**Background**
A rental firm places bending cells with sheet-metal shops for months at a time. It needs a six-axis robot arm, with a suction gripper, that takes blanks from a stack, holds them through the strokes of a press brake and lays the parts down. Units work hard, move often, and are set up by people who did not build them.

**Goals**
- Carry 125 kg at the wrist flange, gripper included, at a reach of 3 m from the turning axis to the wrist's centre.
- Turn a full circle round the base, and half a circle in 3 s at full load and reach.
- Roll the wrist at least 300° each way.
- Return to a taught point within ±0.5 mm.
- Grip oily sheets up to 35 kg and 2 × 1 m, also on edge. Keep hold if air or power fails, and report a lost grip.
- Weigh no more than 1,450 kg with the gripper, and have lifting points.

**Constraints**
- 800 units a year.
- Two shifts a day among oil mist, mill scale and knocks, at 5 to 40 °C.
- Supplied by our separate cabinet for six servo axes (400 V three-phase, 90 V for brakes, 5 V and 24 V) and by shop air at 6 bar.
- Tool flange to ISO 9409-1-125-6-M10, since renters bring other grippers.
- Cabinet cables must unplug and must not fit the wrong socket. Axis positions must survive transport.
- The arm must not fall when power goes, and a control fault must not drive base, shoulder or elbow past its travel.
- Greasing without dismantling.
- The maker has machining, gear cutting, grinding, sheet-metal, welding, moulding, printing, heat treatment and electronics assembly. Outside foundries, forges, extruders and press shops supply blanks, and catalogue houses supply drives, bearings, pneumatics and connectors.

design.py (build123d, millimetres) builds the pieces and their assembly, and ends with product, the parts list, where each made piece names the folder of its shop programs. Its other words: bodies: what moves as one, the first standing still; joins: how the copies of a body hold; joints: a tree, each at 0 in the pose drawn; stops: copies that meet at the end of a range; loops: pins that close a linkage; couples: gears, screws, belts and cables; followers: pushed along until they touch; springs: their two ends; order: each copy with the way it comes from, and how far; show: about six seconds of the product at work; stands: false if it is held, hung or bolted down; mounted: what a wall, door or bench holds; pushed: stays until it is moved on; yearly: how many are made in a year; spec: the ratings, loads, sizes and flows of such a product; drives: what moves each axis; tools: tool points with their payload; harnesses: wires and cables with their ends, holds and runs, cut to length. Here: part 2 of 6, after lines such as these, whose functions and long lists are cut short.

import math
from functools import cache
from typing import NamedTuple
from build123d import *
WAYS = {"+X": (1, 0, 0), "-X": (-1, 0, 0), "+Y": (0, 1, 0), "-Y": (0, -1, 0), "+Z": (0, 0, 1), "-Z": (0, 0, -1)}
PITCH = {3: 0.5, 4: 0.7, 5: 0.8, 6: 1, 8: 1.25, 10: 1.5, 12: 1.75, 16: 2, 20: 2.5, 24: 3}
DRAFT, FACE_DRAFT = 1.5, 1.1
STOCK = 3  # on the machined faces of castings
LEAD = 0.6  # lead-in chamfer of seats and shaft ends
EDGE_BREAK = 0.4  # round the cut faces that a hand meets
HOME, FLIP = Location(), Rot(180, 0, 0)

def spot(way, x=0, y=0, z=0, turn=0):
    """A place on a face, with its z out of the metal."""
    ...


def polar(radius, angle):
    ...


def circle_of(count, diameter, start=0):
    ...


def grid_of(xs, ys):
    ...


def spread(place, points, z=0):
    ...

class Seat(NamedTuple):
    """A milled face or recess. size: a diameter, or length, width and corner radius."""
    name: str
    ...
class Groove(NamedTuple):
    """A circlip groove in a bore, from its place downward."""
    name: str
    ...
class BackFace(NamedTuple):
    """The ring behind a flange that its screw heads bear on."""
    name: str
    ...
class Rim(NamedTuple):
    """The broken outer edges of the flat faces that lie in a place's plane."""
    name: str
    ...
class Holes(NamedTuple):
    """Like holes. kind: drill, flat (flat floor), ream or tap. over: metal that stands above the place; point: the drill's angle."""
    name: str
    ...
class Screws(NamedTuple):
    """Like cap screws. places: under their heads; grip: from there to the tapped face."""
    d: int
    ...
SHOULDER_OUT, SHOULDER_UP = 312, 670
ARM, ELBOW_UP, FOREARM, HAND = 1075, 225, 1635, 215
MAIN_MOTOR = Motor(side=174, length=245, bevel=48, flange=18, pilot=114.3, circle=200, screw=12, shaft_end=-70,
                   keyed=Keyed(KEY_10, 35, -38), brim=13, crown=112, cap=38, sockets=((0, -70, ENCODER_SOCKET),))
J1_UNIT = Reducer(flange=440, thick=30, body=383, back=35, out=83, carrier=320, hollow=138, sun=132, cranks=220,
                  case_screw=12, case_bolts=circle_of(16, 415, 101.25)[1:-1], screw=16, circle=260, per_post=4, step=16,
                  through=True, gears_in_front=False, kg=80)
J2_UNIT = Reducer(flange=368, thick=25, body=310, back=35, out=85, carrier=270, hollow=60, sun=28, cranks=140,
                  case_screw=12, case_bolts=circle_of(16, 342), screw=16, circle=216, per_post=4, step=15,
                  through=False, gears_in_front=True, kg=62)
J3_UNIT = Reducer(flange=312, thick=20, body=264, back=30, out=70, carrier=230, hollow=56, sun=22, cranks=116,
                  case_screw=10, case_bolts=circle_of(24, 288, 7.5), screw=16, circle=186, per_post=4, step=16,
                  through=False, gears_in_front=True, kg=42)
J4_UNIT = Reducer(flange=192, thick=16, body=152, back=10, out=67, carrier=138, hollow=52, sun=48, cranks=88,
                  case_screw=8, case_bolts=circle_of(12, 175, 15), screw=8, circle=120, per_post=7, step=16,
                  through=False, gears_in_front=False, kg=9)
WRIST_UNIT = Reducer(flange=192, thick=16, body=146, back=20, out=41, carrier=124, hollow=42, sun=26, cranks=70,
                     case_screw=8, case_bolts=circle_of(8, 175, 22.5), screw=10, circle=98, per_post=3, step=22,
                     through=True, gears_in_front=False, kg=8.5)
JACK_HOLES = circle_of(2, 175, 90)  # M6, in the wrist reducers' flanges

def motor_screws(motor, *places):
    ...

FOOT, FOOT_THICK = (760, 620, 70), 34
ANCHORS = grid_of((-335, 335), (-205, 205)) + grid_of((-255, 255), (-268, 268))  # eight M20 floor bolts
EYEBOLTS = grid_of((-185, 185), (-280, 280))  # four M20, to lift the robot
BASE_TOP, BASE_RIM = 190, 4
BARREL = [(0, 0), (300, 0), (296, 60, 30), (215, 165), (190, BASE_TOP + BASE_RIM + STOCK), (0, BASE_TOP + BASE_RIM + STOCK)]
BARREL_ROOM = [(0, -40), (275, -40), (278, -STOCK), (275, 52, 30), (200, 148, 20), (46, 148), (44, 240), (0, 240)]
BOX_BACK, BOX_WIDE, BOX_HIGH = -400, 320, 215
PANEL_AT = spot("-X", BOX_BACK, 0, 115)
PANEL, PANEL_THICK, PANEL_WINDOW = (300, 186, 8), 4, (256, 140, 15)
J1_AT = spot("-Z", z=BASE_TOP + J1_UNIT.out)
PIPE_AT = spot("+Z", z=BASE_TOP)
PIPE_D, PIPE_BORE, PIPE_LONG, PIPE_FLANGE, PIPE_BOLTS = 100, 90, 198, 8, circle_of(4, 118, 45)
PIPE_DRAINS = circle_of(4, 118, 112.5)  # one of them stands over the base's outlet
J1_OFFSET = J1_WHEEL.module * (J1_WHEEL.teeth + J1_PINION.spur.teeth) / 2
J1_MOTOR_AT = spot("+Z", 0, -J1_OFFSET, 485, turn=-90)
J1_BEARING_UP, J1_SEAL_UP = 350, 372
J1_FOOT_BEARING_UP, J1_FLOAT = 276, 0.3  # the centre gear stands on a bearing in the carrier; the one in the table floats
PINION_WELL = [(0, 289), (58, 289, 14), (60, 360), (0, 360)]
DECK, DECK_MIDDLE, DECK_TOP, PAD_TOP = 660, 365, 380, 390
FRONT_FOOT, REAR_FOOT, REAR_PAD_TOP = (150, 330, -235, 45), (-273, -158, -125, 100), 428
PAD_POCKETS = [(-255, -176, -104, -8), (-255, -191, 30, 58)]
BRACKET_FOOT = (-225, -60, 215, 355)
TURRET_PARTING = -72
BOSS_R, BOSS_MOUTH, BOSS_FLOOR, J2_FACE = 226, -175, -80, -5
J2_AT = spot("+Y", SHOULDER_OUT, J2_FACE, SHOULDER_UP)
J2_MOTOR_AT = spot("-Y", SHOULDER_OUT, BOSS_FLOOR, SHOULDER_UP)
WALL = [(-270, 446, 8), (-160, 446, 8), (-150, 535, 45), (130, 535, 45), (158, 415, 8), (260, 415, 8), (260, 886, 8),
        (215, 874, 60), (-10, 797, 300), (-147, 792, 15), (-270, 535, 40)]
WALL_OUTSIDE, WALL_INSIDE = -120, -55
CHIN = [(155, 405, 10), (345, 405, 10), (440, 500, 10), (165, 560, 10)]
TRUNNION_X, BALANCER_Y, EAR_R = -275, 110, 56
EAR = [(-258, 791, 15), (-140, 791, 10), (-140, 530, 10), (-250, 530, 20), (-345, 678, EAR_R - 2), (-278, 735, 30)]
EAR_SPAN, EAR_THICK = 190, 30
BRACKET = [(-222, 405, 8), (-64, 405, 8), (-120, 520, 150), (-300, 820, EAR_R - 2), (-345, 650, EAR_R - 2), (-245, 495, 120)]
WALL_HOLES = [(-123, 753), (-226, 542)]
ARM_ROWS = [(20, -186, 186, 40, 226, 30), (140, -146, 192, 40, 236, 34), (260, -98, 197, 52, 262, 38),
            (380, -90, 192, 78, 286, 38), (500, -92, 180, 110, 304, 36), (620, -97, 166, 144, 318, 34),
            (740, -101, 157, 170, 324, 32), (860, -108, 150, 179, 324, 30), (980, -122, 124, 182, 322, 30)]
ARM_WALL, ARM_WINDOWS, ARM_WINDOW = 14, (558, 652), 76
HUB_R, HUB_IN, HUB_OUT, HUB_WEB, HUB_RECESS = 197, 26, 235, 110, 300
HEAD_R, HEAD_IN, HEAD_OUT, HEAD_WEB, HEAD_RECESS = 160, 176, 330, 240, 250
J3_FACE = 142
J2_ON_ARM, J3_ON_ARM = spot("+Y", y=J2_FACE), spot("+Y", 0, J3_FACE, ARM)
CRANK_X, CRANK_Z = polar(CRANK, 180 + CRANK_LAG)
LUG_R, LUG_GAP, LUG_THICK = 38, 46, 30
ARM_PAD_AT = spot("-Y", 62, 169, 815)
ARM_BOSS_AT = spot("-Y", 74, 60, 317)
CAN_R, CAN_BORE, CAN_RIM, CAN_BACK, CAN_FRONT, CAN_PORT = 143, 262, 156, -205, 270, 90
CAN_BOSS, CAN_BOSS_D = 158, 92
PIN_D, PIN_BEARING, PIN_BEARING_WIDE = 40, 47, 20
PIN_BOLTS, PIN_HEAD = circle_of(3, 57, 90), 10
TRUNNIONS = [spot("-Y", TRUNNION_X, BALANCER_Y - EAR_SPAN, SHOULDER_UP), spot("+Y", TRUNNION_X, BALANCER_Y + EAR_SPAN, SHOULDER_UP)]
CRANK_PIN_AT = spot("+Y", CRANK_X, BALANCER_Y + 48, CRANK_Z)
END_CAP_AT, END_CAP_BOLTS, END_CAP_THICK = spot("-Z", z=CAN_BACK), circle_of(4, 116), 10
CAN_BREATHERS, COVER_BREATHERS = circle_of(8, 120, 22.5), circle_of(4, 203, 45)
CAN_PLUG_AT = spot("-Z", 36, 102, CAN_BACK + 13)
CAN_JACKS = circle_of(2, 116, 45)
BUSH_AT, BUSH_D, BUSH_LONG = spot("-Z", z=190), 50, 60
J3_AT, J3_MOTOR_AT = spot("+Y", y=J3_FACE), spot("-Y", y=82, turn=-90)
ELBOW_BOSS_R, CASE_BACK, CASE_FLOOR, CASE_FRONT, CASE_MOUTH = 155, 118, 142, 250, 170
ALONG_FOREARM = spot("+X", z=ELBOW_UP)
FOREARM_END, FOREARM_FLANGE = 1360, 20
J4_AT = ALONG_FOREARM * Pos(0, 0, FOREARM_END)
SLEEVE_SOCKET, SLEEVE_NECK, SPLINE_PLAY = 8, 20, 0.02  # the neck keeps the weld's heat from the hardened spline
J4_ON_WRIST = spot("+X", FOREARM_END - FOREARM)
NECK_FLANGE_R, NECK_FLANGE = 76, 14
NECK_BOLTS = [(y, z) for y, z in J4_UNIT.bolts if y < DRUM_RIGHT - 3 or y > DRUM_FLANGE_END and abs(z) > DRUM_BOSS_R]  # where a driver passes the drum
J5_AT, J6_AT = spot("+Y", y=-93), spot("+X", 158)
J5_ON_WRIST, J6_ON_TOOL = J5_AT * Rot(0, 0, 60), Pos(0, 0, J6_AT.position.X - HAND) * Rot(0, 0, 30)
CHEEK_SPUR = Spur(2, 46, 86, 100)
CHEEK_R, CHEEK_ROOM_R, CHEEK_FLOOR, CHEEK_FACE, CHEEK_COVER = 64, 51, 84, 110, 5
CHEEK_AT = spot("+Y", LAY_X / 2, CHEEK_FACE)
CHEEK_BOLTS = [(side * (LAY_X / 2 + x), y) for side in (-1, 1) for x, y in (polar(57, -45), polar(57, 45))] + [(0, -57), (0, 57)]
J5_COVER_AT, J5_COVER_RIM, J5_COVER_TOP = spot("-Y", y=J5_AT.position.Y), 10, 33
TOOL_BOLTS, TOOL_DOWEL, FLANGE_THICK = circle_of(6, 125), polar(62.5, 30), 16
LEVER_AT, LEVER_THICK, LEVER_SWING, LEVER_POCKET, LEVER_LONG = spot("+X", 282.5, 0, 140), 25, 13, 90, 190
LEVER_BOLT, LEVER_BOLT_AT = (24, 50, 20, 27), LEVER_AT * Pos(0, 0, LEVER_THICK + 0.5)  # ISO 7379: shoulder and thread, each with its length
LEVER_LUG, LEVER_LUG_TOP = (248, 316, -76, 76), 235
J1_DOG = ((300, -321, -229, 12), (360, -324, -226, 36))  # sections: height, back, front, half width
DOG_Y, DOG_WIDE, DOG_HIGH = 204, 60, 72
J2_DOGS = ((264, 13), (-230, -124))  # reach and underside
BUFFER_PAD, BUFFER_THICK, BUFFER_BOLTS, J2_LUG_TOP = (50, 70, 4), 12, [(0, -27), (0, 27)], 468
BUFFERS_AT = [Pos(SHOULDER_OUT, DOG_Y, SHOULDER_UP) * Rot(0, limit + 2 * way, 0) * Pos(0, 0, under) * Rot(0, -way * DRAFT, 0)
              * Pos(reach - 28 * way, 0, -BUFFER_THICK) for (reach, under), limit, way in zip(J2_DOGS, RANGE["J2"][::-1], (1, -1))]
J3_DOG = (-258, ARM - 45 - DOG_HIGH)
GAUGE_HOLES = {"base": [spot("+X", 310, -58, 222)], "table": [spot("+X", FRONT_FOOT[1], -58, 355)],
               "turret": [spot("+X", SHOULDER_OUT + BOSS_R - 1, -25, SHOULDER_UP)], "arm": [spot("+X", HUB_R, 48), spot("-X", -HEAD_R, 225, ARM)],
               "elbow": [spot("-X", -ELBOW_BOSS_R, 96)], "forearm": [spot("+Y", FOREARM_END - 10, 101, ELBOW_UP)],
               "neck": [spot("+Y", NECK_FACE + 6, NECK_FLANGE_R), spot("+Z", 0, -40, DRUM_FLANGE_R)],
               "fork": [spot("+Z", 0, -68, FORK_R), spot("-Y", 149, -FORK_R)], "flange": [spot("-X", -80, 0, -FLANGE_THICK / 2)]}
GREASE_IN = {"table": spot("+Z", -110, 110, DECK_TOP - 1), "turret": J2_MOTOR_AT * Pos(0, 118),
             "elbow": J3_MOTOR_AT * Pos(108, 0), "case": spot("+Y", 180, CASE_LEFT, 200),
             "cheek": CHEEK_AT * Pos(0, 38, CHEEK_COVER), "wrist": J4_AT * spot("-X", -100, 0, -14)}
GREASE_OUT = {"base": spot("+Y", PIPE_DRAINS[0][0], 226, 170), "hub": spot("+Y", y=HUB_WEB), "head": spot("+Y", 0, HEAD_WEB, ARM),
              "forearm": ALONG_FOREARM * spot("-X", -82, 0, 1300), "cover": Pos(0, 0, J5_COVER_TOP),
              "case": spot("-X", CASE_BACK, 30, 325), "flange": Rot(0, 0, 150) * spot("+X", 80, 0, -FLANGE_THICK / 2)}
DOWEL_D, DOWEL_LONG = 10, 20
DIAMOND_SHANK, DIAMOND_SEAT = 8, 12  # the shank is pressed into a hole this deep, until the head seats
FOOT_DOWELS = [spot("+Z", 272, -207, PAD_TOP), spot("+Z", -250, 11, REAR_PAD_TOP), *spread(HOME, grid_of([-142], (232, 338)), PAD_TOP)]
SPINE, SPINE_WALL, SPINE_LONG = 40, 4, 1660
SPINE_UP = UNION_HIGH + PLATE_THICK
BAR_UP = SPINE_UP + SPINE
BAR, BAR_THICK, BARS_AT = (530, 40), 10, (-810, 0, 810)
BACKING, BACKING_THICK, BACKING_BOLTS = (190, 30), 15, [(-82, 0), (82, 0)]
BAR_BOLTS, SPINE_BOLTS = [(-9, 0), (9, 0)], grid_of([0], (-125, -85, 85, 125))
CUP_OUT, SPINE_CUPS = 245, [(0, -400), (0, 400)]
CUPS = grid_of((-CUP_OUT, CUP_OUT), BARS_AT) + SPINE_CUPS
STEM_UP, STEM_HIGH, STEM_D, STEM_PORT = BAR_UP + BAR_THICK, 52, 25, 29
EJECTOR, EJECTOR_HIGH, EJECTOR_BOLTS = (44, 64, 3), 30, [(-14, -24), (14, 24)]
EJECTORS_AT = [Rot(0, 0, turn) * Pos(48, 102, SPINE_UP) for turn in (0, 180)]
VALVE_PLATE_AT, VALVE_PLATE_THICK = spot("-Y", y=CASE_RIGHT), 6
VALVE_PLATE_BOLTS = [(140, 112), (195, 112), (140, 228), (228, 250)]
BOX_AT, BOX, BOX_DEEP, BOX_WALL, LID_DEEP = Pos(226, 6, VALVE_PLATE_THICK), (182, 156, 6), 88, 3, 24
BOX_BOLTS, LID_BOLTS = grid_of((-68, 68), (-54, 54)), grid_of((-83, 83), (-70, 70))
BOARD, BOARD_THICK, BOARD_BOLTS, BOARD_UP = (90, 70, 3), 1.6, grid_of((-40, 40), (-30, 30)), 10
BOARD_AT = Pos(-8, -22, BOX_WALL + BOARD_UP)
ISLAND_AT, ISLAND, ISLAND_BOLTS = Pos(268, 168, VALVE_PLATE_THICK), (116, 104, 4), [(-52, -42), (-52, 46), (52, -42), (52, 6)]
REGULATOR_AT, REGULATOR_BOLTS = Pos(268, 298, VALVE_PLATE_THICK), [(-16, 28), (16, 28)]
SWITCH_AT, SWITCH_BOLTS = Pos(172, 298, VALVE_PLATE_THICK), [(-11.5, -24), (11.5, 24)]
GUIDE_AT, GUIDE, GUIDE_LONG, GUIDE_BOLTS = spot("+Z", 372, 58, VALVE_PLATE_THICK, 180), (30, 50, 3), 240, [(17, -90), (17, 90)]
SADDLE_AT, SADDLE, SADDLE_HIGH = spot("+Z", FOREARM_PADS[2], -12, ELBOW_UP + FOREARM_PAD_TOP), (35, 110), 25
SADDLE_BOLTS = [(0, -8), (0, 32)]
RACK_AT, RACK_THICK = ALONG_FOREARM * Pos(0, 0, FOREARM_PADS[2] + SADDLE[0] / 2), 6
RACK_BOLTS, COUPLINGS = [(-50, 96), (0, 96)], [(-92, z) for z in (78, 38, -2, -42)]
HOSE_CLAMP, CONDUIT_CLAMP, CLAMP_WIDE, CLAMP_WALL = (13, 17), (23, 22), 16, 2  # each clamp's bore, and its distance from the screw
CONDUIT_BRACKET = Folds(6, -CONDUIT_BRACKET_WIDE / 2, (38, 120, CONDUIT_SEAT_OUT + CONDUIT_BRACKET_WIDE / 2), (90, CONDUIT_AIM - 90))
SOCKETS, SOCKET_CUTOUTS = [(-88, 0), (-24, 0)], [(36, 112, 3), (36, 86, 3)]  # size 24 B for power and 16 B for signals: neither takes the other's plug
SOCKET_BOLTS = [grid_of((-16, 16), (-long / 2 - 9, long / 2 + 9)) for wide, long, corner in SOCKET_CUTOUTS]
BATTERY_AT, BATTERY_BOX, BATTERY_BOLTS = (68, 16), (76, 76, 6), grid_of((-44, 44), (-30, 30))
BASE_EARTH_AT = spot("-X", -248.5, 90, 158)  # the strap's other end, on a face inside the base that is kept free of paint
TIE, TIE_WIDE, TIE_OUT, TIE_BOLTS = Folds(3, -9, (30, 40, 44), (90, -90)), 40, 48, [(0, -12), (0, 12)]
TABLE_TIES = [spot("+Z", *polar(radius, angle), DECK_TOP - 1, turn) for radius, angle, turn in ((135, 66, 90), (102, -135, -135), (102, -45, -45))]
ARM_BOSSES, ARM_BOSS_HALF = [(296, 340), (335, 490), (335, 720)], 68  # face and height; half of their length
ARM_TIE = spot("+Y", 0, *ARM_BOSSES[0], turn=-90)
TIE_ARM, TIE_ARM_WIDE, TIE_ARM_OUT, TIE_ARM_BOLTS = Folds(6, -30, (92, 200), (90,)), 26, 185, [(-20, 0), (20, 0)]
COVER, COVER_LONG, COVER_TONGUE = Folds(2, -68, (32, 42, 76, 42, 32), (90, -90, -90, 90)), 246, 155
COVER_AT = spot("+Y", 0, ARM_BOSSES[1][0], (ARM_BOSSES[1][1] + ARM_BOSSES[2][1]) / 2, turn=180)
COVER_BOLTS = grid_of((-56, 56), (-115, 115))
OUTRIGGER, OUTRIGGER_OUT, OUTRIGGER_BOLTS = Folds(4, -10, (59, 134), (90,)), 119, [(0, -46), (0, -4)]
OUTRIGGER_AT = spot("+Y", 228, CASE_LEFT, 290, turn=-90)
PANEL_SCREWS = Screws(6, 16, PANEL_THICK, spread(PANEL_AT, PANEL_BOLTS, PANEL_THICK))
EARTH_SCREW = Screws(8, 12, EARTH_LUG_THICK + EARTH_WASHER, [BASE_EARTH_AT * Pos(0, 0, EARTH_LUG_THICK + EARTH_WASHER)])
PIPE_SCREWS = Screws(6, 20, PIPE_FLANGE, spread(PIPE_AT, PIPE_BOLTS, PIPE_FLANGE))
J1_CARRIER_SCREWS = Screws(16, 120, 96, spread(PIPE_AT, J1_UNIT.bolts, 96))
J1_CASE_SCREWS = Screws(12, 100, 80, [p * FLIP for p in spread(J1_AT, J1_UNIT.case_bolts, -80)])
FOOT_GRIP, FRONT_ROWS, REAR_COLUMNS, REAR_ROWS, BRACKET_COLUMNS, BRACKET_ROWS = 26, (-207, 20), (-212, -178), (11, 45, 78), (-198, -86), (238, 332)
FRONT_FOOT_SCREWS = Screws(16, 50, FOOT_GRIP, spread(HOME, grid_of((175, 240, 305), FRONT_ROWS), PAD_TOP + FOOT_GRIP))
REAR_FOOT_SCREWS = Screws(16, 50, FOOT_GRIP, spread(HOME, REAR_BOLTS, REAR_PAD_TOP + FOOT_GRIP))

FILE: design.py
BRACKET_SCREWS = Screws(16, 50, FOOT_GRIP, spread(HOME, grid_of(BRACKET_COLUMNS, BRACKET_ROWS), PAD_TOP + FOOT_GRIP))
J2_CASE_SCREWS = Screws(12, 45, J2_UNIT.thick, spread(J2_AT, J2_UNIT.case_bolts, J2_UNIT.thick))
J2_CARRIER_SCREWS = Screws(16, 55, HUB_WEB - J2_FACE - J2_UNIT.out, spread(J2_ON_ARM, J2_UNIT.bolts, HUB_WEB - J2_FACE))
J3_CARRIER_SCREWS = Screws(16, 55, HEAD_WEB - J3_FACE - J3_UNIT.out, spread(J3_ON_ARM, J3_UNIT.bolts, HEAD_WEB - J3_FACE))
J3_CASE_SCREWS = Screws(10, 45, J3_UNIT.thick, spread(J3_AT, J3_UNIT.case_bolts, J3_UNIT.thick))
BUFFER_SCREWS = Screws(6, 16, 4, spread(HOME, BUFFER_BOLTS, 4))
CAN_SCREWS = Screws(10, 25, 9, spread(HOME, circle_of(12, 288, 15), CAN_FRONT + 9))
END_CAP_SCREWS = Screws(6, 12, 4, spread(END_CAP_AT, END_CAP_BOLTS, 4))
FOREARM_SCREWS = Screws(12, 50, FOREARM_FLANGE + 2, spread(ALONG_FOREARM, circle_of(12, 214, 15), CASE_FRONT + FOREARM_FLANGE + 2))
J4_CASE_SCREWS = Screws(8, 30, J4_UNIT.thick, spread(J4_AT, J4_UNIT.case_bolts, J4_UNIT.thick))
NECK_SCREWS = Screws(8, 25, NECK_FLANGE, spread(J4_ON_WRIST, NECK_BOLTS, J4_UNIT.out + NECK_FLANGE))
J5_CARRIER_SCREWS = Screws(10, 65, 50, [p * FLIP for p in spread(J5_ON_WRIST, WRIST_UNIT.bolts, WRIST_UNIT.out - 50)])
J5_CASE_SCREWS = Screws(8, 40, J5_COVER_RIM + WRIST_UNIT.thick, spread(J5_COVER_AT, WRIST_UNIT.case_bolts, J5_COVER_RIM))
J6_CASE_SCREWS = Screws(8, 30, WRIST_UNIT.thick, spread(J6_AT, WRIST_UNIT.case_bolts, WRIST_UNIT.thick))
J6_CARRIER_SCREWS = Screws(10, 65, 50, [p * FLIP for p in spread(J6_ON_TOOL, WRIST_UNIT.bolts, WRIST_UNIT.out - 50)])
CHEEK_SCREWS = Screws(5, 16, CHEEK_COVER, spread(CHEEK_AT, CHEEK_BOLTS, CHEEK_COVER))
GEAR_WASHER = 2
GEAR_SCREW = Screws(5, 10, GEAR_WASHER + 1, [Pos(0, 0, CHEEK_SPUR.end + GEAR_WASHER)])
J5_SUN_SCREW, J6_SUN_SCREW = Screws(5, 35, 25, [Pos(0, 0, 106)]), Screws(5, 16, 6, [Pos(0, 0, 74)])
UNION_SCREWS = Screws(6, 65, 54, spread(HOME, JACK_HOLES, 13))
TOOL_SCREWS = Screws(10, 65, SPINE_UP, spread(HOME, TOOL_BOLTS, SPINE_UP))
SPINE_SCREWS = Screws(8, 16, SPINE_WALL, spread(HOME, SPINE_BOLTS, SPINE_UP + SPINE_WALL))  # heads inside the tube, so as not to crush it
BAR_SCREWS = Screws(6, 25, SPINE_WALL + BAR_THICK, [spot("-Z", x, at + y, BAR_UP - SPINE_WALL) for at in BARS_AT for x, y in BAR_BOLTS])
BACKING_SCREWS = Screws(6, 25, BACKING_THICK, [Pos(x, at + y, STEM_UP + BACKING_THICK) for at in BARS_AT for x, y in BACKING_BOLTS])
STEM_SCREWS = Screws(8, 20, BAR_THICK, [spot("-Z", x, y, BAR_UP) for x, y in CUPS if x])
SPINE_STEM_SCREWS = Screws(8, 25, SPINE_WALL + BAR_THICK, [spot("-Z", x, y, BAR_UP - SPINE_WALL) for x, y in SPINE_CUPS])
EJECTOR_SCREWS = Screws(5, 40, EJECTOR_HIGH, [p for place in EJECTORS_AT for p in spread(place, EJECTOR_BOLTS, EJECTOR_HIGH)])
VALVE_PLATE_SCREWS = Screws(8, 20, VALVE_PLATE_THICK, spread(VALVE_PLATE_AT, VALVE_PLATE_BOLTS, VALVE_PLATE_THICK))
BOX_SCREWS = Screws(5, 8, BOX_WALL, spread(BOX_AT, BOX_BOLTS, BOX_WALL) + spread(GUIDE_AT, GUIDE_BOLTS, GUIDE[2]))
VALVE_SCREWS = Screws(5, 16, 11, spread(ISLAND_AT, ISLAND_BOLTS, 11) + spread(REGULATOR_AT, REGULATOR_BOLTS, 11)
                      + spread(SWITCH_AT, SWITCH_BOLTS, 11))
LID_SCREWS = Screws(4, 20, 10, spread(BOX_AT, LID_BOLTS, BOX_DEEP + 10))
BOARD_SCREWS = Screws(3, 8, BOARD_THICK, spread(BOX_AT * BOARD_AT, BOARD_BOLTS, BOARD_THICK))
SADDLE_SCREWS = Screws(8, 25, 16, spread(HOME, SADDLE_BOLTS, 16))
RACK_SCREWS = Screws(6, 16, RACK_THICK, spread(SADDLE_AT.inverse() * RACK_AT, RACK_BOLTS, RACK_THICK))
SOCKET_SCREWS = Screws(4, 10, 5, [p for at, bolts in [*zip(SOCKETS, SOCKET_BOLTS), (BATTERY_AT, BATTERY_BOLTS)]
                                  for p in spread(Pos(*at), bolts, PANEL_THICK + 5)])
CONDUIT_BRACKET_SCREW = Screws(8, 16, CONDUIT_BRACKET.thick, [Pos(0, 0, CONDUIT_BRACKET.thick)])
TIE_ARM_SCREWS = Screws(6, 10, PANEL_THICK, [p * FLIP for p in spread(HOME, TIE_ARM_BOLTS, -PANEL_THICK)])
COVER_SCREWS = Screws(6, 12, COVER.thick, spread(COVER_AT, COVER_BOLTS, COVER.thick))
OUTRIGGER_SCREWS = Screws(6, 16, OUTRIGGER.thick, spread(OUTRIGGER_AT, OUTRIGGER_BOLTS, OUTRIGGER.thick))


def tie_screws(*places):
    return Screws(6, 16, TIE.thick, [p for place in places for p in spread(place, TIE_BOLTS, TIE.thick)])


def pin_screws(*places):
    return Screws(6, 16, 4, [p for place in places for p in spread(place, PIN_BOLTS, 4)])


def clamp_screw(place):
    return Screws(8, 12, CLAMP_WALL, [place * Pos(0, 0, CLAMP_WALL)])


def draw_bolt(length, z):
    return Screws(8, length, 0, [spot("-Z", z=z)])


# ---------------------------------------------------------------- Sketches and features that many pieces share


def outline(corners, plane=Plane.XY):
    """A face through corners (u, v), each rounded if it has a radius as its third size."""
    points, runs = [Vector(c[0], c[1]) for c in corners], []
    for k, (corner, p) in enumerate(zip(corners, points)):
        if len(corner) < 3:
            runs.append([p])
            continue
        a, b = (points[k - 1] - p).normalized(), (points[(k + 1) % len(points)] - p).normalized()
        half = math.radians(a.get_angle(b)) / 2
        back = corner[2] / math.tan(half)
        runs.append([p + a * back, p + (a + b).normalized() * corner[2] * (1 / math.sin(half) - 1), p + b * back])
    edges = []
    for run, following in zip(runs, runs[1:] + runs[:1]):
        edges += [Edge.make_three_point_arc(*run)] if len(run) == 3 else []
        edges.append(Edge.make_line(run[-1], following[0]))
    face = Face(Wire(edges))
    return plane * (face if face.normal_at().Z > 0 else -face)


def oblong(u0, u1, v0, v1, radius):
    return [(u0, v0, radius), (u1, v0, radius), (u1, v1, radius), (u0, v1, radius)]


def shape_of(size):
    """A circle, a slot or a rounded rectangle about the origin."""
    with BuildSketch() as sketch:
        if not isinstance(size, tuple):
            Circle(size / 2)
        elif size[1] == 2 * size[2]:
            SlotOverall(*size[:2])
        else:
            RectangleRounded(*size)
    return sketch.face()


def rod(d, start, end, place=HOME):
    return place * Solid.make_cylinder(d / 2, end - start, Plane.XY.offset(start))


def spun(corners, place=HOME):
    """A solid of revolution about z through corners (radius, z)."""
    return place * Solid.revolve(outline(corners, Plane.XZ), 360, Axis.Z)


def closed(side):
    return [(0, side[0][1]), *side, (0, side[-1][1])]


def half_section(shape):
    outside, inside = list(shape.outside), list(shape.inside)
    start, *_, end = closed(outside)
    face = outline(outside + [end] * (not inside or not inside[-1][0]) + inside[::-1] + [start] * (not inside or not inside[0][0]), Plane.XZ)
    for d, z0, z1, in_bore in shape.reliefs:
        mouth = 0 if in_bore else d
        face = face.cut(outline([(d / 2, z0), (mouth, z0), (mouth, z1), (d / 2, z1)], Plane.XZ)).face()
    return face


def pad(face, height, edge=0, draft=DRAFT):
    """A face drawn out of the parting with draft, its far edges rounded."""
    way = face.normal_at() * height
    solid = Solid.extrude_taper(face if height > 0 else -face, way, draft)
    return solid.fillet(edge, solid.faces().sort_by(Axis((0, 0, 0), way))[-1].edges()) if edge else solid


def slab(face, below, above, edge=0):
    return [pad(face, -below, edge), pad(face, above, edge)]


def barrel(side, place=HOME):
    """A round body about z that is parted on its axis and drawn along x: its two ends have draft."""
    reach, start, end = max(c[0] for c in side) + 1, side[0][1] + 0.1, side[-1][1] - 0.1
    lean = reach * math.tan(math.radians(FACE_DRAFT))
    wedge = outline([(0, start), (reach, start + lean), (reach, end - lean), (0, end), (-reach, end - lean),
                     (-reach, start + lean)], Plane.XZ.offset(-reach))
    return place * spun(closed(side), Rot(0, 0, 90)).intersect(Solid.extrude(wedge, (0, -2 * reach, 0))).solid()


def drum(r, start, end, place=HOME, edge=0):
    return barrel([(r, start, edge), (r, end, edge)] if edge else [(r, start), (r, end)], place)


def sections(rows, wall=0, place=HOME):
    """The sections of a limb that is parted at x = 0, or of the room inside it."""
    faces, lean = [], math.tan(math.radians(DRAFT + 0.5))
    for z, x0, x1, y0, y1, r in rows:
        x0, x1, y0, y1, r = x0 + wall, x1 - wall, y0 + wall, y1 - wall, r - wall
        corners = [(0, y0), (x1, y0 + x1 * lean, r), (x1, y1 - x1 * lean, r), (0, y1), (x0, y1 + x0 * lean, r), (x0, y0 - x0 * lean, r)]
        faces.append(place * outline(corners, Plane.XY.offset(z)))
    return faces


def drill_depth(holes):
    return holes.depth + 3 * PITCH[holes.d] if holes.kind == "tap" else holes.depth + 2 * (holes.kind == "ream")


def drill_size(holes):
    return round(holes.d - (PITCH[holes.d] if holes.kind == "tap" else 0.3 * (holes.kind == "ream")), 2)


def removed(cut):
    """The solids that a machined feature takes away."""
    if isinstance(cut, Groove):
        return [rod(cut.d, -cut.width, 0, cut.place)]
    if isinstance(cut, BackFace):
        return [spun([(cut.inner / 2, 0), (cut.outer / 2, 0), (cut.outer / 2, cut.over), (cut.inner / 2, cut.over)], cut.place)]
    if isinstance(cut, Seat) and cut.fit:
        r = cut.size / 2
        return [spun(closed([(r, -cut.depth), (r, -LEAD), (r + LEAD, 0)]), cut.place)]
    if isinstance(cut, Seat):
        return [cut.place * Pos(0, 0, -cut.depth) * Solid.extrude(shape_of(cut.size), (0, 0, cut.depth + cut.over))]
    r, core, deep = cut.d / 2, drill_size(cut) / 2, drill_depth(cut)
    point = 0 if cut.kind == "flat" else core / math.tan(math.radians(cut.point / 2))
    pilot = [(core, -deep), (core, -cut.depth)] if core < r else []
    hole = spun([(0, -deep - point), *pilot, (r, -cut.depth), (r, cut.over), (0, cut.over)])
    return [place * hole for place in cut.places]


def machine(*cuts):
    for cut in cuts:
        add(removed(cut), mode=Mode.SUBTRACT)


def keyseat(keyed):
    key = keyed.key
    return Seat("keyseat", keyed.place, (key.length, key.width, key.width / 2), over=key.sunk)


def broach(way):
    slot = outline([(0, -way.width / 2), (way.to, -way.width / 2), (way.to, way.width / 2), (0, way.width / 2)], Plane.XY.offset(way.start))
    extrude(slot, way.end - way.start, mode=Mode.SUBTRACT)


def motor_seat(motor, place, depth, face=None, tapped=None):
    faced = [Seat("motor face", place, face)] if face else []
    return [*faced, Seat("motor pilot", place, motor.pilot, depth, fit=True), motor_screws(motor, place).tapped("motor screws", tapped)]


def tie_seats(*places):
    return [*(Seat("bracket face", place * Pos(6, 0), 52, over=5) for place in places), tie_screws(*places).tapped("bracket screws")]


def grease_port(place, d, depth, spot_face=0, over=0):
    faced = [Holes("grease port face", [place], d + 10, 0, "flat", spot_face)] if spot_face else []
    if depth <= 20:
        return [*faced, Holes("grease port", [place], d, depth, "tap", over)]
    return [*faced, Holes("grease way", [place], d - PITCH[d], depth, over=over, point=118), Holes("grease port", [place], d, 12, "tap", over)]


def gauge_holes(link):
    return Holes("gauge holes", GAUGE_HOLES[link], 6, 8, "ream", 1)


def eyebolt_threads(d, *places, depth=None):
    return Holes("eyebolt threads", list(places), d, depth or 1.5 * d + 4, "tap", 1)


# Modules, off each tooth. The spur pairs have 0.41 of radial room at J1 and 0.27 at module 2, where quench, ovality and pilots take 0.36 and 0.24
# at most; the bevels are shimmed after hardening. It comes to 0.16 arcmin at J1, and 1.1 at the flange through the whole J6 train.
BACKLASH, MITRE_BACKLASH = 0.05, 0.03


def flank(module, teeth, backlash, foot=0.4, top=1):
    """Radius and half angle of an involute tooth at its root and along its flank."""
    pitch = module * teeth / 2
    base, root, tip = pitch * math.cos(math.radians(20)), pitch - 1.25 * module, pitch + top * module
    roll = lambda r: math.tan(math.acos(base / r)) - math.acos(base / r)
    half = lambda r: math.degrees((math.pi / 2 - backlash) / teeth + roll(pitch) - roll(max(r, base)))
    low = max(base, root + foot * module)
    return [(r, half(r)) for r in (root, low, (2 * low + tip) / 3, tip)]


def toothed(side, teeth):
    edges = []
    for k in range(teeth):
        middle, following = 360 * k / teeth, 360 * (k + 1) / teeth
        up, down = [polar(r, middle - a) for r, a in side], [polar(r, middle + a) for r, a in side[::-1]]
        edges += [Edge.make_line(*up[:2]), Edge.make_three_point_arc(*up[1:]), Edge.make_line(up[-1], down[0]),
                  Edge.make_three_point_arc(*down[:3]), Edge.make_line(*down[2:]),
                  Edge.make_line(down[-1], polar(side[0][0], following - side[0][1]))]
    return Wire(edges)


def tooth_gaps(spur, backlash=BACKLASH):
    """The ring that the hob takes from round a spur gear or a spline."""
    side = flank(spur.module, spur.teeth, backlash)
    side[-1] = (side[-1][0] + 0.02, side[-1][1])
    return Pos(0, 0, spur.start) * Face(Wire.make_circle(spur.tip / 2 + 2), [toothed(side, spur.teeth)])


def spline_bore(spline):
    return toothed(flank(spline.module, spline.teeth, -SPLINE_PLAY / spline.module, top=1.2), spline.teeth)


def mitre_gap(mitre):
    """One side of a tooth gap at the heel, as (across, above the pitch cone): the root's corner, then the flank."""
    teeth = mitre.teeth * math.sqrt(2)
    pitch = mitre.module * teeth / 2
    side = [polar(r, 180 / teeth - a) for r, a in flank(mitre.module, teeth, MITRE_BACKLASH, 0.5)[1:]]
    side, root = [(across, up - pitch) for up, across in side], -1.25 * mitre.module
    return [(side[0][0] - (side[0][1] - root) * math.tan(math.radians(12)), root), *side]


def mitre_gap_sections(mitre):
    """The gap beside the tooth on +x, at two places along the pitch cone."""
    side = mitre_gap(mitre)
    side.append((side[-1][0] + 0.3 * mitre.module, side[-1][1] + 0.5 * mitre.module))
    other = [(-u, v) for u, v in side]
    edges = [Edge.make_line(other[0], side[0]), Edge.make_line(side[-1], other[-1])]
    for s in (side, other):
        edges += [Edge.make_line(*s[:2]), Edge.make_three_point_arc(*s[1:4]), Edge.make_line(*s[3:])]
    r = mitre.module * mitre.teeth / 2
    heel = Rot(0, 0, 180 / mitre.teeth) * (Plane((r, 0, r), (0, -1, 0), (1, 0, 1)) * Face(Wire(edges)))
    return [heel.scale(size, about=(0, 0, 0)) for size in (0.5, 1.05)]


# ---------------------------------------------------------------- Castings: the body, its cores, and what is machined


def casting(body, cores, cuts):
    with BuildPart() as part:
        add(body)
        for core in cores:
            add(core, mode=Mode.SUBTRACT)
        machine(*cuts)
    return part.part


def rims_of(cuts, *names):
    return [Rim(cut.name, cut.place) for cut in cuts if cut.name in names]


def deburred(piece, rims):
    with BuildPart() as part:
        add(piece)
        chamfer([edge for rim in rims for wire in rim.on(part.part) for edge in wire.edges()], EDGE_BREAK)
    return part.part


def dowel_holes(places, way):
    """For pairs of a dowel and a diamond pin. The pin's shank lies below the joint, and its head is shut in above it."""
    places = [p * Rot(0 if way > 0 else 180, 0, 0) for p in places]
    d, depth = (DIAMOND_SHANK, DIAMOND_SEAT) if way > 0 else (DOWEL_D, DOWEL_LONG / 2)
    return [Holes("dowel holes", places[::2], DOWEL_D, 16, "ream"), Holes("diamond pin holes", places[1::2], d, depth, "ream")]


@cache
def base_body():
    floor = Plane.XY.offset(-STOCK)
    with BuildPart() as body:
        add(pad(floor * shape_of(FOOT), FOOT_THICK + STOCK, 8))
        add(spun(BARREL))
        add(pad(outline(oblong(BOX_BACK - 5.5, -225, -BOX_WIDE / 2, BOX_WIDE / 2, 20), floor), BOX_HIGH + STOCK, 8, FACE_DRAFT))
        for angle in (39, 141, 219, 321):  # ribs to the corners
            loft([Rot(0, 0, angle) * outline(oblong(150, reach, -half, half, 6), Plane.XY.offset(z))
                  for z, reach, half in ((20, 430, 13), (170, 205, 8))])
        add(pad(outline(oblong(-270, -125, -150, 150, 20), floor), 156 + STOCK, 8))  # tunnel from the box to the barrel
        lug = pad(outline(oblong(*LEVER_LUG, 14), floor), LEVER_LUG_TOP + STOCK, 4)
        pocket = oblong(LEVER_AT.position.X + 1.5, FOOT[0] / 2, 2 - LEVER_POCKET / 2, LEVER_POCKET / 2 - 2, 8)
        add(lug - pad(outline(pocket, Plane.XY.offset(LEVER_LUG_TOP)), -160))
        add(pad(outline(oblong(195, 272, -26, 26, 10), floor), 170, 4))  # rib round the lever's bolt
        x, y, z = GREASE_OUT["base"].position
        add(pad(outline(oblong(x - 22, x + 22, 150, y + 1.5, 9), Plane.XY.offset(z - 60)), 78, 4))
    return body.part


def base_cores():
    with BuildPart() as core:
        add(spun(BARREL_ROOM))
        extrude(PANEL_AT * Pos(0, 0, 12) * shape_of(PANEL_WINDOW), -162)
        extrude(PANEL_AT * Pos(0, 22.5, -140) * shape_of((PANEL_WINDOW[0], 95, 15)), -110)
    return [core.part]


BASE_CUTS = [
    Seat("underside", spot("-Z", -10), (FOOT[0] + 70, FOOT[1] + 30, 40)),
    Seat("top face", PIPE_AT * Pos(0, 0, BASE_RIM), 410, over=5),
    Seat("reducer pilot", PIPE_AT * Pos(0, 0, BASE_RIM), J1_UNIT.carrier, BASE_RIM, fit=True),
    Seat("pipe seat", PIPE_AT, PIPE_D, 14, fit=True),
    Seat("panel face", PANEL_AT * Pos(0, 8), (BOX_WIDE + 30, BOX_HIGH + 40, 12)),
    Holes("floor bolt faces", spread(HOME, ANCHORS, FOOT_THICK - 2), 44, 0, "flat", 4),
    Holes("floor bolts", spread(HOME, ANCHORS, FOOT_THICK - 2), 24, FOOT_THICK - 1),
    J1_CARRIER_SCREWS.tapped("reducer screws"), PIPE_SCREWS.tapped("pipe screws"), PANEL_SCREWS.tapped("panel screws"),
    Holes("earth face", [BASE_EARTH_AT], 24, 0, "flat", 50), EARTH_SCREW.tapped("earth screw"),
    Seat("lever pocket", LEVER_AT * Pos(0, 44, -0.5), (LEVER_POCKET, 152, 12), over=36),
    Holes("lever bolt seat", [LEVER_AT], LEVER_BOLT[0], LEVER_BOLT[1] - LEVER_THICK - 0.5, "flat"),
    Holes("lever bolt", [LEVER_BOLT_AT * Pos(0, 0, -LEVER_BOLT[1])], LEVER_BOLT[2], LEVER_BOLT[3] + 4, "tap"),
    Holes("drain", [PIPE_AT * Pos(*PIPE_DRAINS[0])], 9, 20, point=118), *grease_port(GREASE_OUT["base"], 16, 168, over=1),
    eyebolt_threads(20, *spread(HOME, EYEBOLTS, FOOT_THICK), depth=FOOT_THICK + 6), gauge_holes("base")]
BASE_RIMS = rims_of(BASE_CUTS, "underside")


def make_base():
    return deburred(casting(base_body(), base_cores(), BASE_CUTS), BASE_RIMS)


def flank_at(place, z):
    """The x of a leaning face at a height."""
    slope = place.x_axis.direction
    return place.position.X + (z - place.position.Z) * slope.X / slope.Z


@cache
def table_body():
    parting = Plane.XY.offset(DECK_MIDDLE)
    half, seat = DECK_TOP - DECK_MIDDLE, J1_AT.position.Z - STOCK
    with BuildPart() as body:
        add(spun([(0, seat), (232, seat), (240, 335, 25), (DECK / 2 - 1, DECK_MIDDLE - half, 8), (DECK / 2, DECK_MIDDLE),
                  (DECK / 2 - 1, DECK_TOP, 8), (84, DECK_TOP), (78, DECK_TOP + 7), (0, DECK_TOP + 7)]))
        for foot, top in ((FRONT_FOOT, PAD_TOP), (REAR_FOOT, REAR_PAD_TOP), (BRACKET_FOOT, PAD_TOP)):
            add(slab(outline(oblong(*foot, 20), parting), half + 12, top + STOCK - DECK_MIDDLE, 3))
        add(slab(outline(oblong(200, 402, DOG_Y - 50, DOG_Y + 50, 20), parting), half + 12, PAD_TOP - DECK_MIDDLE, 3))
        loft([outline(oblong(*sorted(flank_at(place, z) for place in BUFFERS_AT), DOG_Y - wide, DOG_Y + wide, 5), Plane.XY.offset(z))
              for z, wide in ((DECK_TOP, 44), (J2_LUG_TOP, 41))])
        loft([outline(oblong(back, front, -wide, wide, 6), Plane.XY.offset(z)) for z, back, front, wide in J1_DOG])
        add(spun(PINION_WELL, Pos(0, -J1_OFFSET)))
        pedestal = outline(oblong(-97, 97, -J1_OFFSET - 97, -J1_OFFSET + 94, 24), parting)
        add(pad(pedestal, J1_MOTOR_AT.position.Z + STOCK - DECK_MIDDLE, 5))
        for pocket in PAD_POCKETS:
            add(pad(outline(oblong(*pocket, 10), Plane.XY.offset(REAR_PAD_TOP + STOCK)), DECK_MIDDLE + 5 - REAR_PAD_TOP, 5), mode=Mode.SUBTRACT)
    return body.part


def table_cores():
    with BuildPart() as core:
        add(spun([(0, 230), (186, 230), (188.5, 270), (188.5, 348, 4), (54, 348), (54, 387), (52, 420), (0, 420)]))
        add(spun(closed([(46, 302), (53, 488), (51, 520)]), Pos(0, -J1_OFFSET)))
    return [core.part]


def foot_face(name, way, foot, z):
    x0, x1, y0, y1 = foot
    return Seat(name, spot(way, (x0 + x1) / 2, (y0 + y1) / 2, z), (x1 - x0 + 12, y1 - y0 + 12, 12))

TABLE_CUTS = [
    Seat("reducer face", J1_AT, 490, over=5),
    Seat("reducer pilot", J1_AT, J1_UNIT.body, J1_UNIT.back + 2, fit=True),
    Seat("bearing face", spot("-Z", z=J1_BEARING_UP), 170, over=4),
    Seat("bearing seat", spot("-Z", z=J1_BEARING_UP), 150, 16 + J1_FLOAT, fit=True),
    Seat("bearing relief", spot("-Z", z=J1_BEARING_UP + 16 + J1_FLOAT), 141, 2, over=0),
    foot_face("front pad", "+Z", FRONT_FOOT, PAD_TOP), foot_face("rear pad", "+Z", REAR_FOOT, REAR_PAD_TOP),
    foot_face("bracket pad", "+Z", BRACKET_FOOT, PAD_TOP),
    Seat("seal face", spot("+Z", z=J1_SEAL_UP + 12), 176), Seat("seal seat", spot("+Z", z=J1_SEAL_UP + 12), 120, 12, fit=True),
    *motor_seat(MAIN_MOTOR, J1_MOTOR_AT, 8, (210, 210, 12)),
    J1_CASE_SCREWS.sunk("case screw wells", 78), J1_CASE_SCREWS.passing("case screws"),
    FRONT_FOOT_SCREWS.tapped("front foot screws"), REAR_FOOT_SCREWS.tapped("rear foot screws"), BRACKET_SCREWS.tapped("bracket foot screws"),
    Holes("clamping holes", spread(HOME, [polar(300, angle) for angle in (20, 75, 150, 191, 228, 299)], DECK_TOP + 1), 9, 42),
    Holes("buffer screws", [p for place in BUFFERS_AT for p in spread(place, BUFFER_BOLTS)], 6, 14, "tap"),
    gauge_holes("table"), *dowel_holes(FOOT_DOWELS, 1), *tie_seats(*TABLE_TIES), *grease_port(GREASE_IN["table"], 6, 34, 2)]


def make_table():
    return casting(table_body(), table_cores(), TABLE_CUTS)


@cache
def turret_body():
    parting = Plane.XZ.offset(-TURRET_PARTING)
    part_of = lambda corners, near, far, edge: slab(outline(corners, parting), far - TURRET_PARTING, TURRET_PARTING - near, edge)
    axis, face = spot("+Y", SHOULDER_OUT, 0, SHOULDER_UP), J2_FACE + STOCK
    with BuildPart() as body:
        add(spun([(0, BOSS_MOUTH), (BOSS_R - 3, BOSS_MOUTH, 7), (BOSS_R, TURRET_PARTING), (BOSS_R - 2, face, 12), (0, face)], axis))
        add(part_of(WALL, WALL_OUTSIDE, WALL_INSIDE, 6))
        add(part_of(CHIN, BOSS_MOUTH + 12, J2_FACE - 12, 6))
        add(part_of(EAR, BALANCER_Y - EAR_SPAN - 2, BALANCER_Y - EAR_SPAN + EAR_THICK, 5))
        add(pad(outline(oblong(-258, -150, 742, 786, 10), parting), 28, 4))
        add(part_of(oblong(*FRONT_FOOT[:2], PAD_TOP - 5.5, PAD_TOP + 32, 9), *FRONT_FOOT[2:], 3))
        add(part_of(oblong(*REAR_FOOT[:2], REAR_PAD_TOP - 7, REAR_PAD_TOP + 32, 9), *REAR_FOOT[2:], 3))
        loft([outline(oblong(-268, -240, 440, 530, 6), parting), outline(oblong(-264, -244, 444, 462, 6), Plane.XZ.offset(-70))])  # cradle
        add(spun([(0, BOSS_MOUTH - 1), (213, BOSS_MOUTH - 1), (208, BOSS_MOUTH + 5), (204, -112, 25), (160, BOSS_FLOOR - STOCK, 20),
                  (0, BOSS_FLOOR - STOCK)], axis), mode=Mode.SUBTRACT)  # the motor's cup
        add(spun(closed([(55, BOSS_FLOOR - 4), (53, TURRET_PARTING), (54, J2_FACE - J2_UNIT.back), (150, J2_FACE - J2_UNIT.back, 3),
                         (152, face + 1)]), axis), mode=Mode.SUBTRACT)
    return body.part


def turret_cores():
    parting = Plane.XZ.offset(-TURRET_PARTING)
    with BuildPart() as hollow:
        add(slab(outline([(190, 330), (314, 330), (314, 445, 12), (250, 452, 40), (190, 492, 10)], parting), 30, 68, 6))
        add(slab(outline([(230, 415, 10), (325, 415, 10), (396, 486, 10), (230, 486, 10)], parting), 26, 12, 6))
    return [hollow.part]


def screw_ledges(name, way, xs, y, z, long):
    """Flats for screw heads on a foot, milled in from its end."""
    return [Seat(name, spot(way, (x0 + x1) / 2, y - 14 * WAYS[way][1], z + 15), (x1 - x0 + 50, 30, 11), over=long) for x0, x1 in xs]


def trunnion_cuts(place):
    return [Seat("pin face", place, 94, over=5), Seat("pin bore", place, PIN_D, EAR_THICK + 2, fit=True), pin_screws(place).tapped("pin screws")]


TURRET_CUTS = [
    foot_face("front foot", "-Z", FRONT_FOOT, PAD_TOP), foot_face("rear foot", "-Z", REAR_FOOT, REAR_PAD_TOP),
    Seat("reducer face", J2_AT, 2 * BOSS_R + 10, over=5), Seat("reducer pilot", J2_AT, J2_UNIT.body, J2_UNIT.back + 3, fit=True),
    *motor_seat(MAIN_MOTOR, J2_MOTOR_AT, 41, 280), *trunnion_cuts(TRUNNIONS[0]),
    J2_CASE_SCREWS.tapped("case screws"), *grease_port(GREASE_IN["turret"], 6, 42),
    Holes("accessory holes", [spot("-Y", x, TURRET_PARTING - 28, 768) for x in (-238, -196)], 8, 16, "tap"),
    Holes("wall holes", [spot("-Y", x, WALL_OUTSIDE, z) for x, z in WALL_HOLES], 10, 20, "tap"),
    eyebolt_threads(16, Pos(SHOULDER_OUT, TURRET_PARTING, SHOULDER_UP + BOSS_R)), gauge_holes("turret"),
    Holes("ear clamping holes", [spot("-Y", x, TURRET_PARTING - 28, 768) for x in (-238, -196)], 6.75, 56),
    Holes("chin clamping holes", [spot(way, x, y, 430) for way, y in (("-Y", BOSS_MOUTH), ("+Y", 0)) for x in (208, 296)], 9, 60),
    *screw_ledges("front screw face", "-Y", [FRONT_FOOT[:2]], FRONT_ROWS[0], PAD_TOP + FOOT_GRIP, 44),
    *screw_ledges("front screw face", "+Y", [FRONT_FOOT[:2]], FRONT_ROWS[1], PAD_TOP + FOOT_GRIP, 41),
    *screw_ledges("rear screw face", "+Y", [(REAR_COLUMNS[0], REAR_FOOT[1])], REAR_ROWS[0], REAR_PAD_TOP + FOOT_GRIP, 105),
    FRONT_FOOT_SCREWS.passing("front foot screws"), REAR_FOOT_SCREWS.passing("rear foot screws"), *dowel_holes(FOOT_DOWELS[:2], -1)]


def make_turret():
    return casting(turret_body(), turret_cores(), TURRET_CUTS)


BRACKET_PARTING = BALANCER_Y + EAR_SPAN - EAR_THICK / 2


@cache
def balancer_bracket_body():
    parting = Plane.XZ.offset(-BRACKET_PARTING)
    x0, x1, y0, y1 = BRACKET_FOOT
    with BuildPart() as body:
        add(slab(outline(BRACKET, parting), EAR_THICK / 2 + 2, EAR_THICK / 2, 5))
        add(slab(outline(oblong(x0, x1, PAD_TOP - 5, PAD_TOP + 30, 8), parting), y1 - BRACKET_PARTING, BRACKET_PARTING - y0, 3))
        loft([outline([(-155, 405, 6), (-125, 405, 6), (-200, 615, 6), (-230, 615, 6)], parting),
              outline([(-153, 408, 6), (-130, 408, 6), (-137, 428, 6), (-160, 428, 6)], parting.offset(-62))])  # rib
    return body.part


BALANCER_BRACKET_CUTS = [
    foot_face("foot", "-Z", BRACKET_FOOT, PAD_TOP), *trunnion_cuts(TRUNNIONS[1]),
    *[ledge for way, y in zip(("-Y", "+Y"), BRACKET_ROWS) for ledge in screw_ledges(
        "screw face", way, [(BRACKET_FOOT[0], BRACKET_COLUMNS[0]), (BRACKET_COLUMNS[1], BRACKET_FOOT[1])], y, PAD_TOP + FOOT_GRIP, 40)],
    BRACKET_SCREWS.passing("foot screws"), *dowel_holes(FOOT_DOWELS[2:], -1)]


def make_balancer_bracket():
    return casting(balancer_bracket_body(), [], BALANCER_BRACKET_CUTS)


HUB_AXIS, HEAD_AXIS = spot("+Y"), spot("+Y", z=ARM)


@cache
def lower_arm_body():
    with BuildPart() as body:
        loft(sections(ARM_ROWS))
        add(drum(HUB_R, HUB_IN - 5.5, HUB_OUT + 6, HUB_AXIS, 14))
        add(drum(HEAD_R, HEAD_IN - 5, HEAD_OUT + 5, HEAD_AXIS, 14))
        tip = CRANK_X - LUG_R
        cheeks = outline([(-120, CRANK_Z - 75), (-120, CRANK_Z + 75), (tip, CRANK_Z + 29, LUG_R - 1), (tip, CRANK_Z - 29, LUG_R - 1)], Plane.XZ)
        for side in (-1, 1):  # the balancer's lugs
            near, far = BALANCER_Y + side * (LUG_GAP / 2 - 2), BALANCER_Y + side * (LUG_GAP / 2 + LUG_THICK + 1)
            plan = outline([(-110, near), (-110, far), (-290, far - side * 4.5), (-290, near + side * 4.5)], Plane.XY.offset(-150))
            add(Solid.extrude(cheeks, (0, 200, 0)).intersect(Solid.extrude(plan, (0, 0, 300))).solid())
        for reach, z in (*J2_DOGS, J3_DOG):
            add(pad(outline(oblong(DOG_Y - DOG_WIDE / 2, DOG_Y + DOG_WIDE / 2, z, z + DOG_HIGH, 12), Plane.YZ), reach, 4))
        x, y, z = ARM_BOSS_AT.position
        add(slab(outline(oblong(y - 2, y + 26, z - 18, z + 18, 9), Plane.YZ), 8, x + 22, 4))
        x, y, z = ARM_PAD_AT.position
        add(pad(outline(oblong(y - 5, y + 30, z - 40, z + 40, 10), Plane.YZ), x + 42, 4))
        add(pad(outline(oblong(y - 5, y + 30, z - 40, z + 40, 10), Plane.YZ), -8, 4))
        for y, z in ARM_BOSSES:
            add(slab(outline(oblong(y - 48, y + 4, z - 16, z + 16, 8), Plane.YZ), ARM_BOSS_HALF, ARM_BOSS_HALF, 4))
    return body.part


def lower_arm_cores():
    with BuildPart() as room:
        loft(sections(ARM_ROWS, ARM_WALL))
        extrude(outline([(-220, 130), (220, 130), (220, 965), (-220, 965)], Plane.XZ), -400, mode=Mode.INTERSECT)
        add([rod(2 * HUB_R - 18, 0, 400, HUB_AXIS), rod(2 * HEAD_R - 20, 0, 400, HEAD_AXIS)], mode=Mode.SUBTRACT)
        for z in ARM_WINDOWS:
            add(drum(ARM_WINDOW / 2, 250, 390, spot("+Y", z=z)))
    return [room.part,
            barrel([(HUB_RECESS / 2 - 6, HUB_WEB + 2, 12), (HUB_RECESS / 2 + 16, HUB_OUT + 8), (HUB_RECESS / 2 + 16, HUB_OUT + 70)], HUB_AXIS),
            barrel([(HEAD_RECESS / 2 - 6, HEAD_WEB + 2, 12), (HEAD_RECESS / 2 + 8, HEAD_OUT + 7), (HEAD_RECESS / 2 + 8, HEAD_OUT + 60)], HEAD_AXIS),
            drum(J2_UNIT.body / 2 + 4, HUB_IN - 60, J2_FACE + J2_UNIT.out - 7, HUB_AXIS),
            drum(J3_UNIT.body / 2 + 4, HEAD_IN - 50, J3_FACE + J3_UNIT.out - 7, HEAD_AXIS)]


def carrier_seat(unit, face, z):
    """The floor of a reducer's pocket in the lower arm, and the pilot of its carrier."""
    floor = spot("-Y", 0, face + unit.out - 4, z)
    return [Seat("pocket floor", floor, unit.body + 8, over=9), Seat("carrier pilot", floor, unit.carrier, 4, fit=True)]


LOWER_ARM_CUTS = [
    Seat("hub rim", spot("-Y", y=HUB_IN), 2 * HUB_R + 6, over=9), Seat("screw head room", spot("-Y", y=HUB_IN), 368, 9, over=0),
    *carrier_seat(J2_UNIT, J2_FACE, 0),
    Seat("head rim", spot("-Y", 0, HEAD_IN, ARM), 2 * HEAD_R + 6, over=8), *carrier_seat(J3_UNIT, J3_FACE, ARM),
    Seat("accessory pad", ARM_PAD_AT * Pos(-14, 0), (124, 84, 11), over=6),
    Holes("accessory holes", spread(ARM_PAD_AT, grid_of((-24, 24), (-24, 24))), 8, 10, "tap"),
    Seat("hub face", spot("+Y", y=HUB_OUT), 2 * HUB_R - 8, over=14), Seat("hub web", spot("+Y", y=HUB_WEB), J2_UNIT.circle + 34, over=7),
    Seat("head face", spot("+Y", 0, HEAD_OUT, ARM), 2 * HEAD_R + 6, over=8),
    Seat("head web", spot("+Y", 0, HEAD_WEB, ARM), J3_UNIT.circle + 34, over=7),
    Seat("pin face", CRANK_PIN_AT, 78, over=6), Seat("pin bore", CRANK_PIN_AT, PIN_D, 102, fit=True), pin_screws(CRANK_PIN_AT).tapped("pin screws"),
    *[Seat("cable pad", spot("+Y", 0, y, z), (150, 44, 11), over=6) for y, z in ARM_BOSSES],
    tie_screws(ARM_TIE).tapped("bracket screws"), COVER_SCREWS.tapped("cover screws"),
    J2_CARRIER_SCREWS.passing("shoulder screws"), J3_CARRIER_SCREWS.passing("elbow screws"),
    Holes("boss hole", [ARM_BOSS_AT], 8, 12, "tap", 1), eyebolt_threads(16, Pos(0, HEAD_WEB - 14, ARM + HEAD_R)), gauge_holes("arm"),
    *grease_port(GREASE_OUT["hub"], 10, 32), *grease_port(GREASE_OUT["head"], 10, 30)]


def make_lower_arm():
    return casting(lower_arm_body(), lower_arm_cores(), LOWER_ARM_CUTS)


@cache
def balancer_can_body():
    with BuildPart() as body:
        add(barrel([(76, CAN_BACK - 5), (80, CAN_BACK + 1), (CAN_R, CAN_BACK + 20, 28), (CAN_R, CAN_FRONT - 46, 15),
                    (CAN_RIM, CAN_FRONT - 32, 5), (CAN_RIM, CAN_FRONT + 10)], Rot(0, 0, 90)))
        add(drum(CAN_BOSS_D / 2, -CAN_BOSS - 4, CAN_BOSS + 4, spot("+X"), 6))
    return body.part


def balancer_can_cores():
    r = CAN_BORE / 2 - 2
    return [barrel([(CAN_PORT / 2 - STOCK, CAN_BACK - 60), (CAN_PORT / 2 - STOCK, CAN_BACK + 18), (90, CAN_BACK + 18),
                    (r, CAN_BACK + 29, 6), (r, CAN_FRONT + STOCK), (CAN_RIM + 8, CAN_FRONT + STOCK), (CAN_RIM + 8, CAN_FRONT + 70)], Rot(0, 0, 90))]


def breathers(places):
    return [Holes("breather holes", places, 9, 30, over=6), Holes("breather mouths", places, 15, 6, over=6, point=118)]


BALANCER_CAN_CUTS = [
    Seat("cover face", Pos(0, 0, CAN_FRONT), 2 * CAN_RIM + 10, over=7), Seat("cover pilot", Pos(0, 0, CAN_FRONT), CAN_BORE, 8, fit=True),
    Seat("cap face", END_CAP_AT, 170, over=6), Seat("cap pilot", END_CAP_AT, CAN_PORT, 20, fit=True),
    *[cut for place in (spot("+X", CAN_BOSS), spot("-X", -CAN_BOSS)) for cut in (
        Seat("boss face", place, CAN_BOSS_D + 10, over=5), Seat("bearing seat", place, PIN_BEARING, PIN_BEARING_WIDE, fit=True),
        Seat("pin end", place * Pos(0, 0, -PIN_BEARING_WIDE), PIN_D + 2, 2, over=0))],
    CAN_SCREWS.tapped("cover screws"), END_CAP_SCREWS.tapped("cap screws"), *breathers(spread(END_CAP_AT, CAN_BREATHERS)),
    Holes("jacking threads", spread(END_CAP_AT, CAN_JACKS), 12, 24, "tap"),
    *grease_port(CAN_PLUG_AT, 10, 14, 9), eyebolt_threads(10, spot("+Y", 0, CAN_RIM, CAN_FRONT - 16))]


def make_balancer_can():
    return casting(balancer_can_body(), balancer_can_cores(), BALANCER_CAN_CUTS)


@cache
def balancer_cover_body():
    z, hub = CAN_FRONT, BUSH_AT.position.Z - STOCK
    with BuildPart() as body:
        revolve(outline([(0, hub), (40, hub), (50, z - STOCK, 8), (121, z - STOCK), (122, z - 8), (CAN_RIM - 0.5, z - 8), (CAN_RIM, z + 2),
                         (CAN_RIM - 1, z + 11, 3), (100, z + 27, 40), (0, z + 27)], Plane.XZ), Axis.Z)
    return body.part


def balancer_cover_cores():
    z, hub, r = CAN_FRONT, BUSH_AT.position.Z - STOCK, BUSH_D / 2 - STOCK
    return [spun(closed([(r - 2, hub - 30), (r, hub), (r, z - 15), (37, z - 15, 4), (40, z + 27), (38, z + 57)]))]


BALANCER_COVER_CUTS = [
    Seat("hub face", BUSH_AT, 96, over=4), Seat("bush seat", BUSH_AT, BUSH_D, 68, fit=True),
    CAN_SCREWS.sunk("screw faces", 10), CAN_SCREWS.passing("cover screws"), *breathers(spread(spot("-Z", z=CAN_FRONT), COVER_BREATHERS))]
COVER_LANDS = [("joint face", CAN_FRONT, CAN_BORE - 0.1, 2 * CAN_RIM + 20), ("spring seat", CAN_FRONT, 124, 254),
               ("spigot end", CAN_FRONT - 5, 230, 290)]  # level, inner and outer diameter


def make_balancer_cover():
    with BuildPart() as cover:
        add(casting(balancer_cover_body(), balancer_cover_cores(), BALANCER_COVER_CUTS))
        for name, z, inner, outer in COVER_LANDS:
            revolve(outline([(inner / 2, z), (outer / 2, z), (outer / 2, z - 9), (inner / 2, z - 9)], Plane.XZ), Axis.Z, mode=Mode.SUBTRACT)
    return cover.part
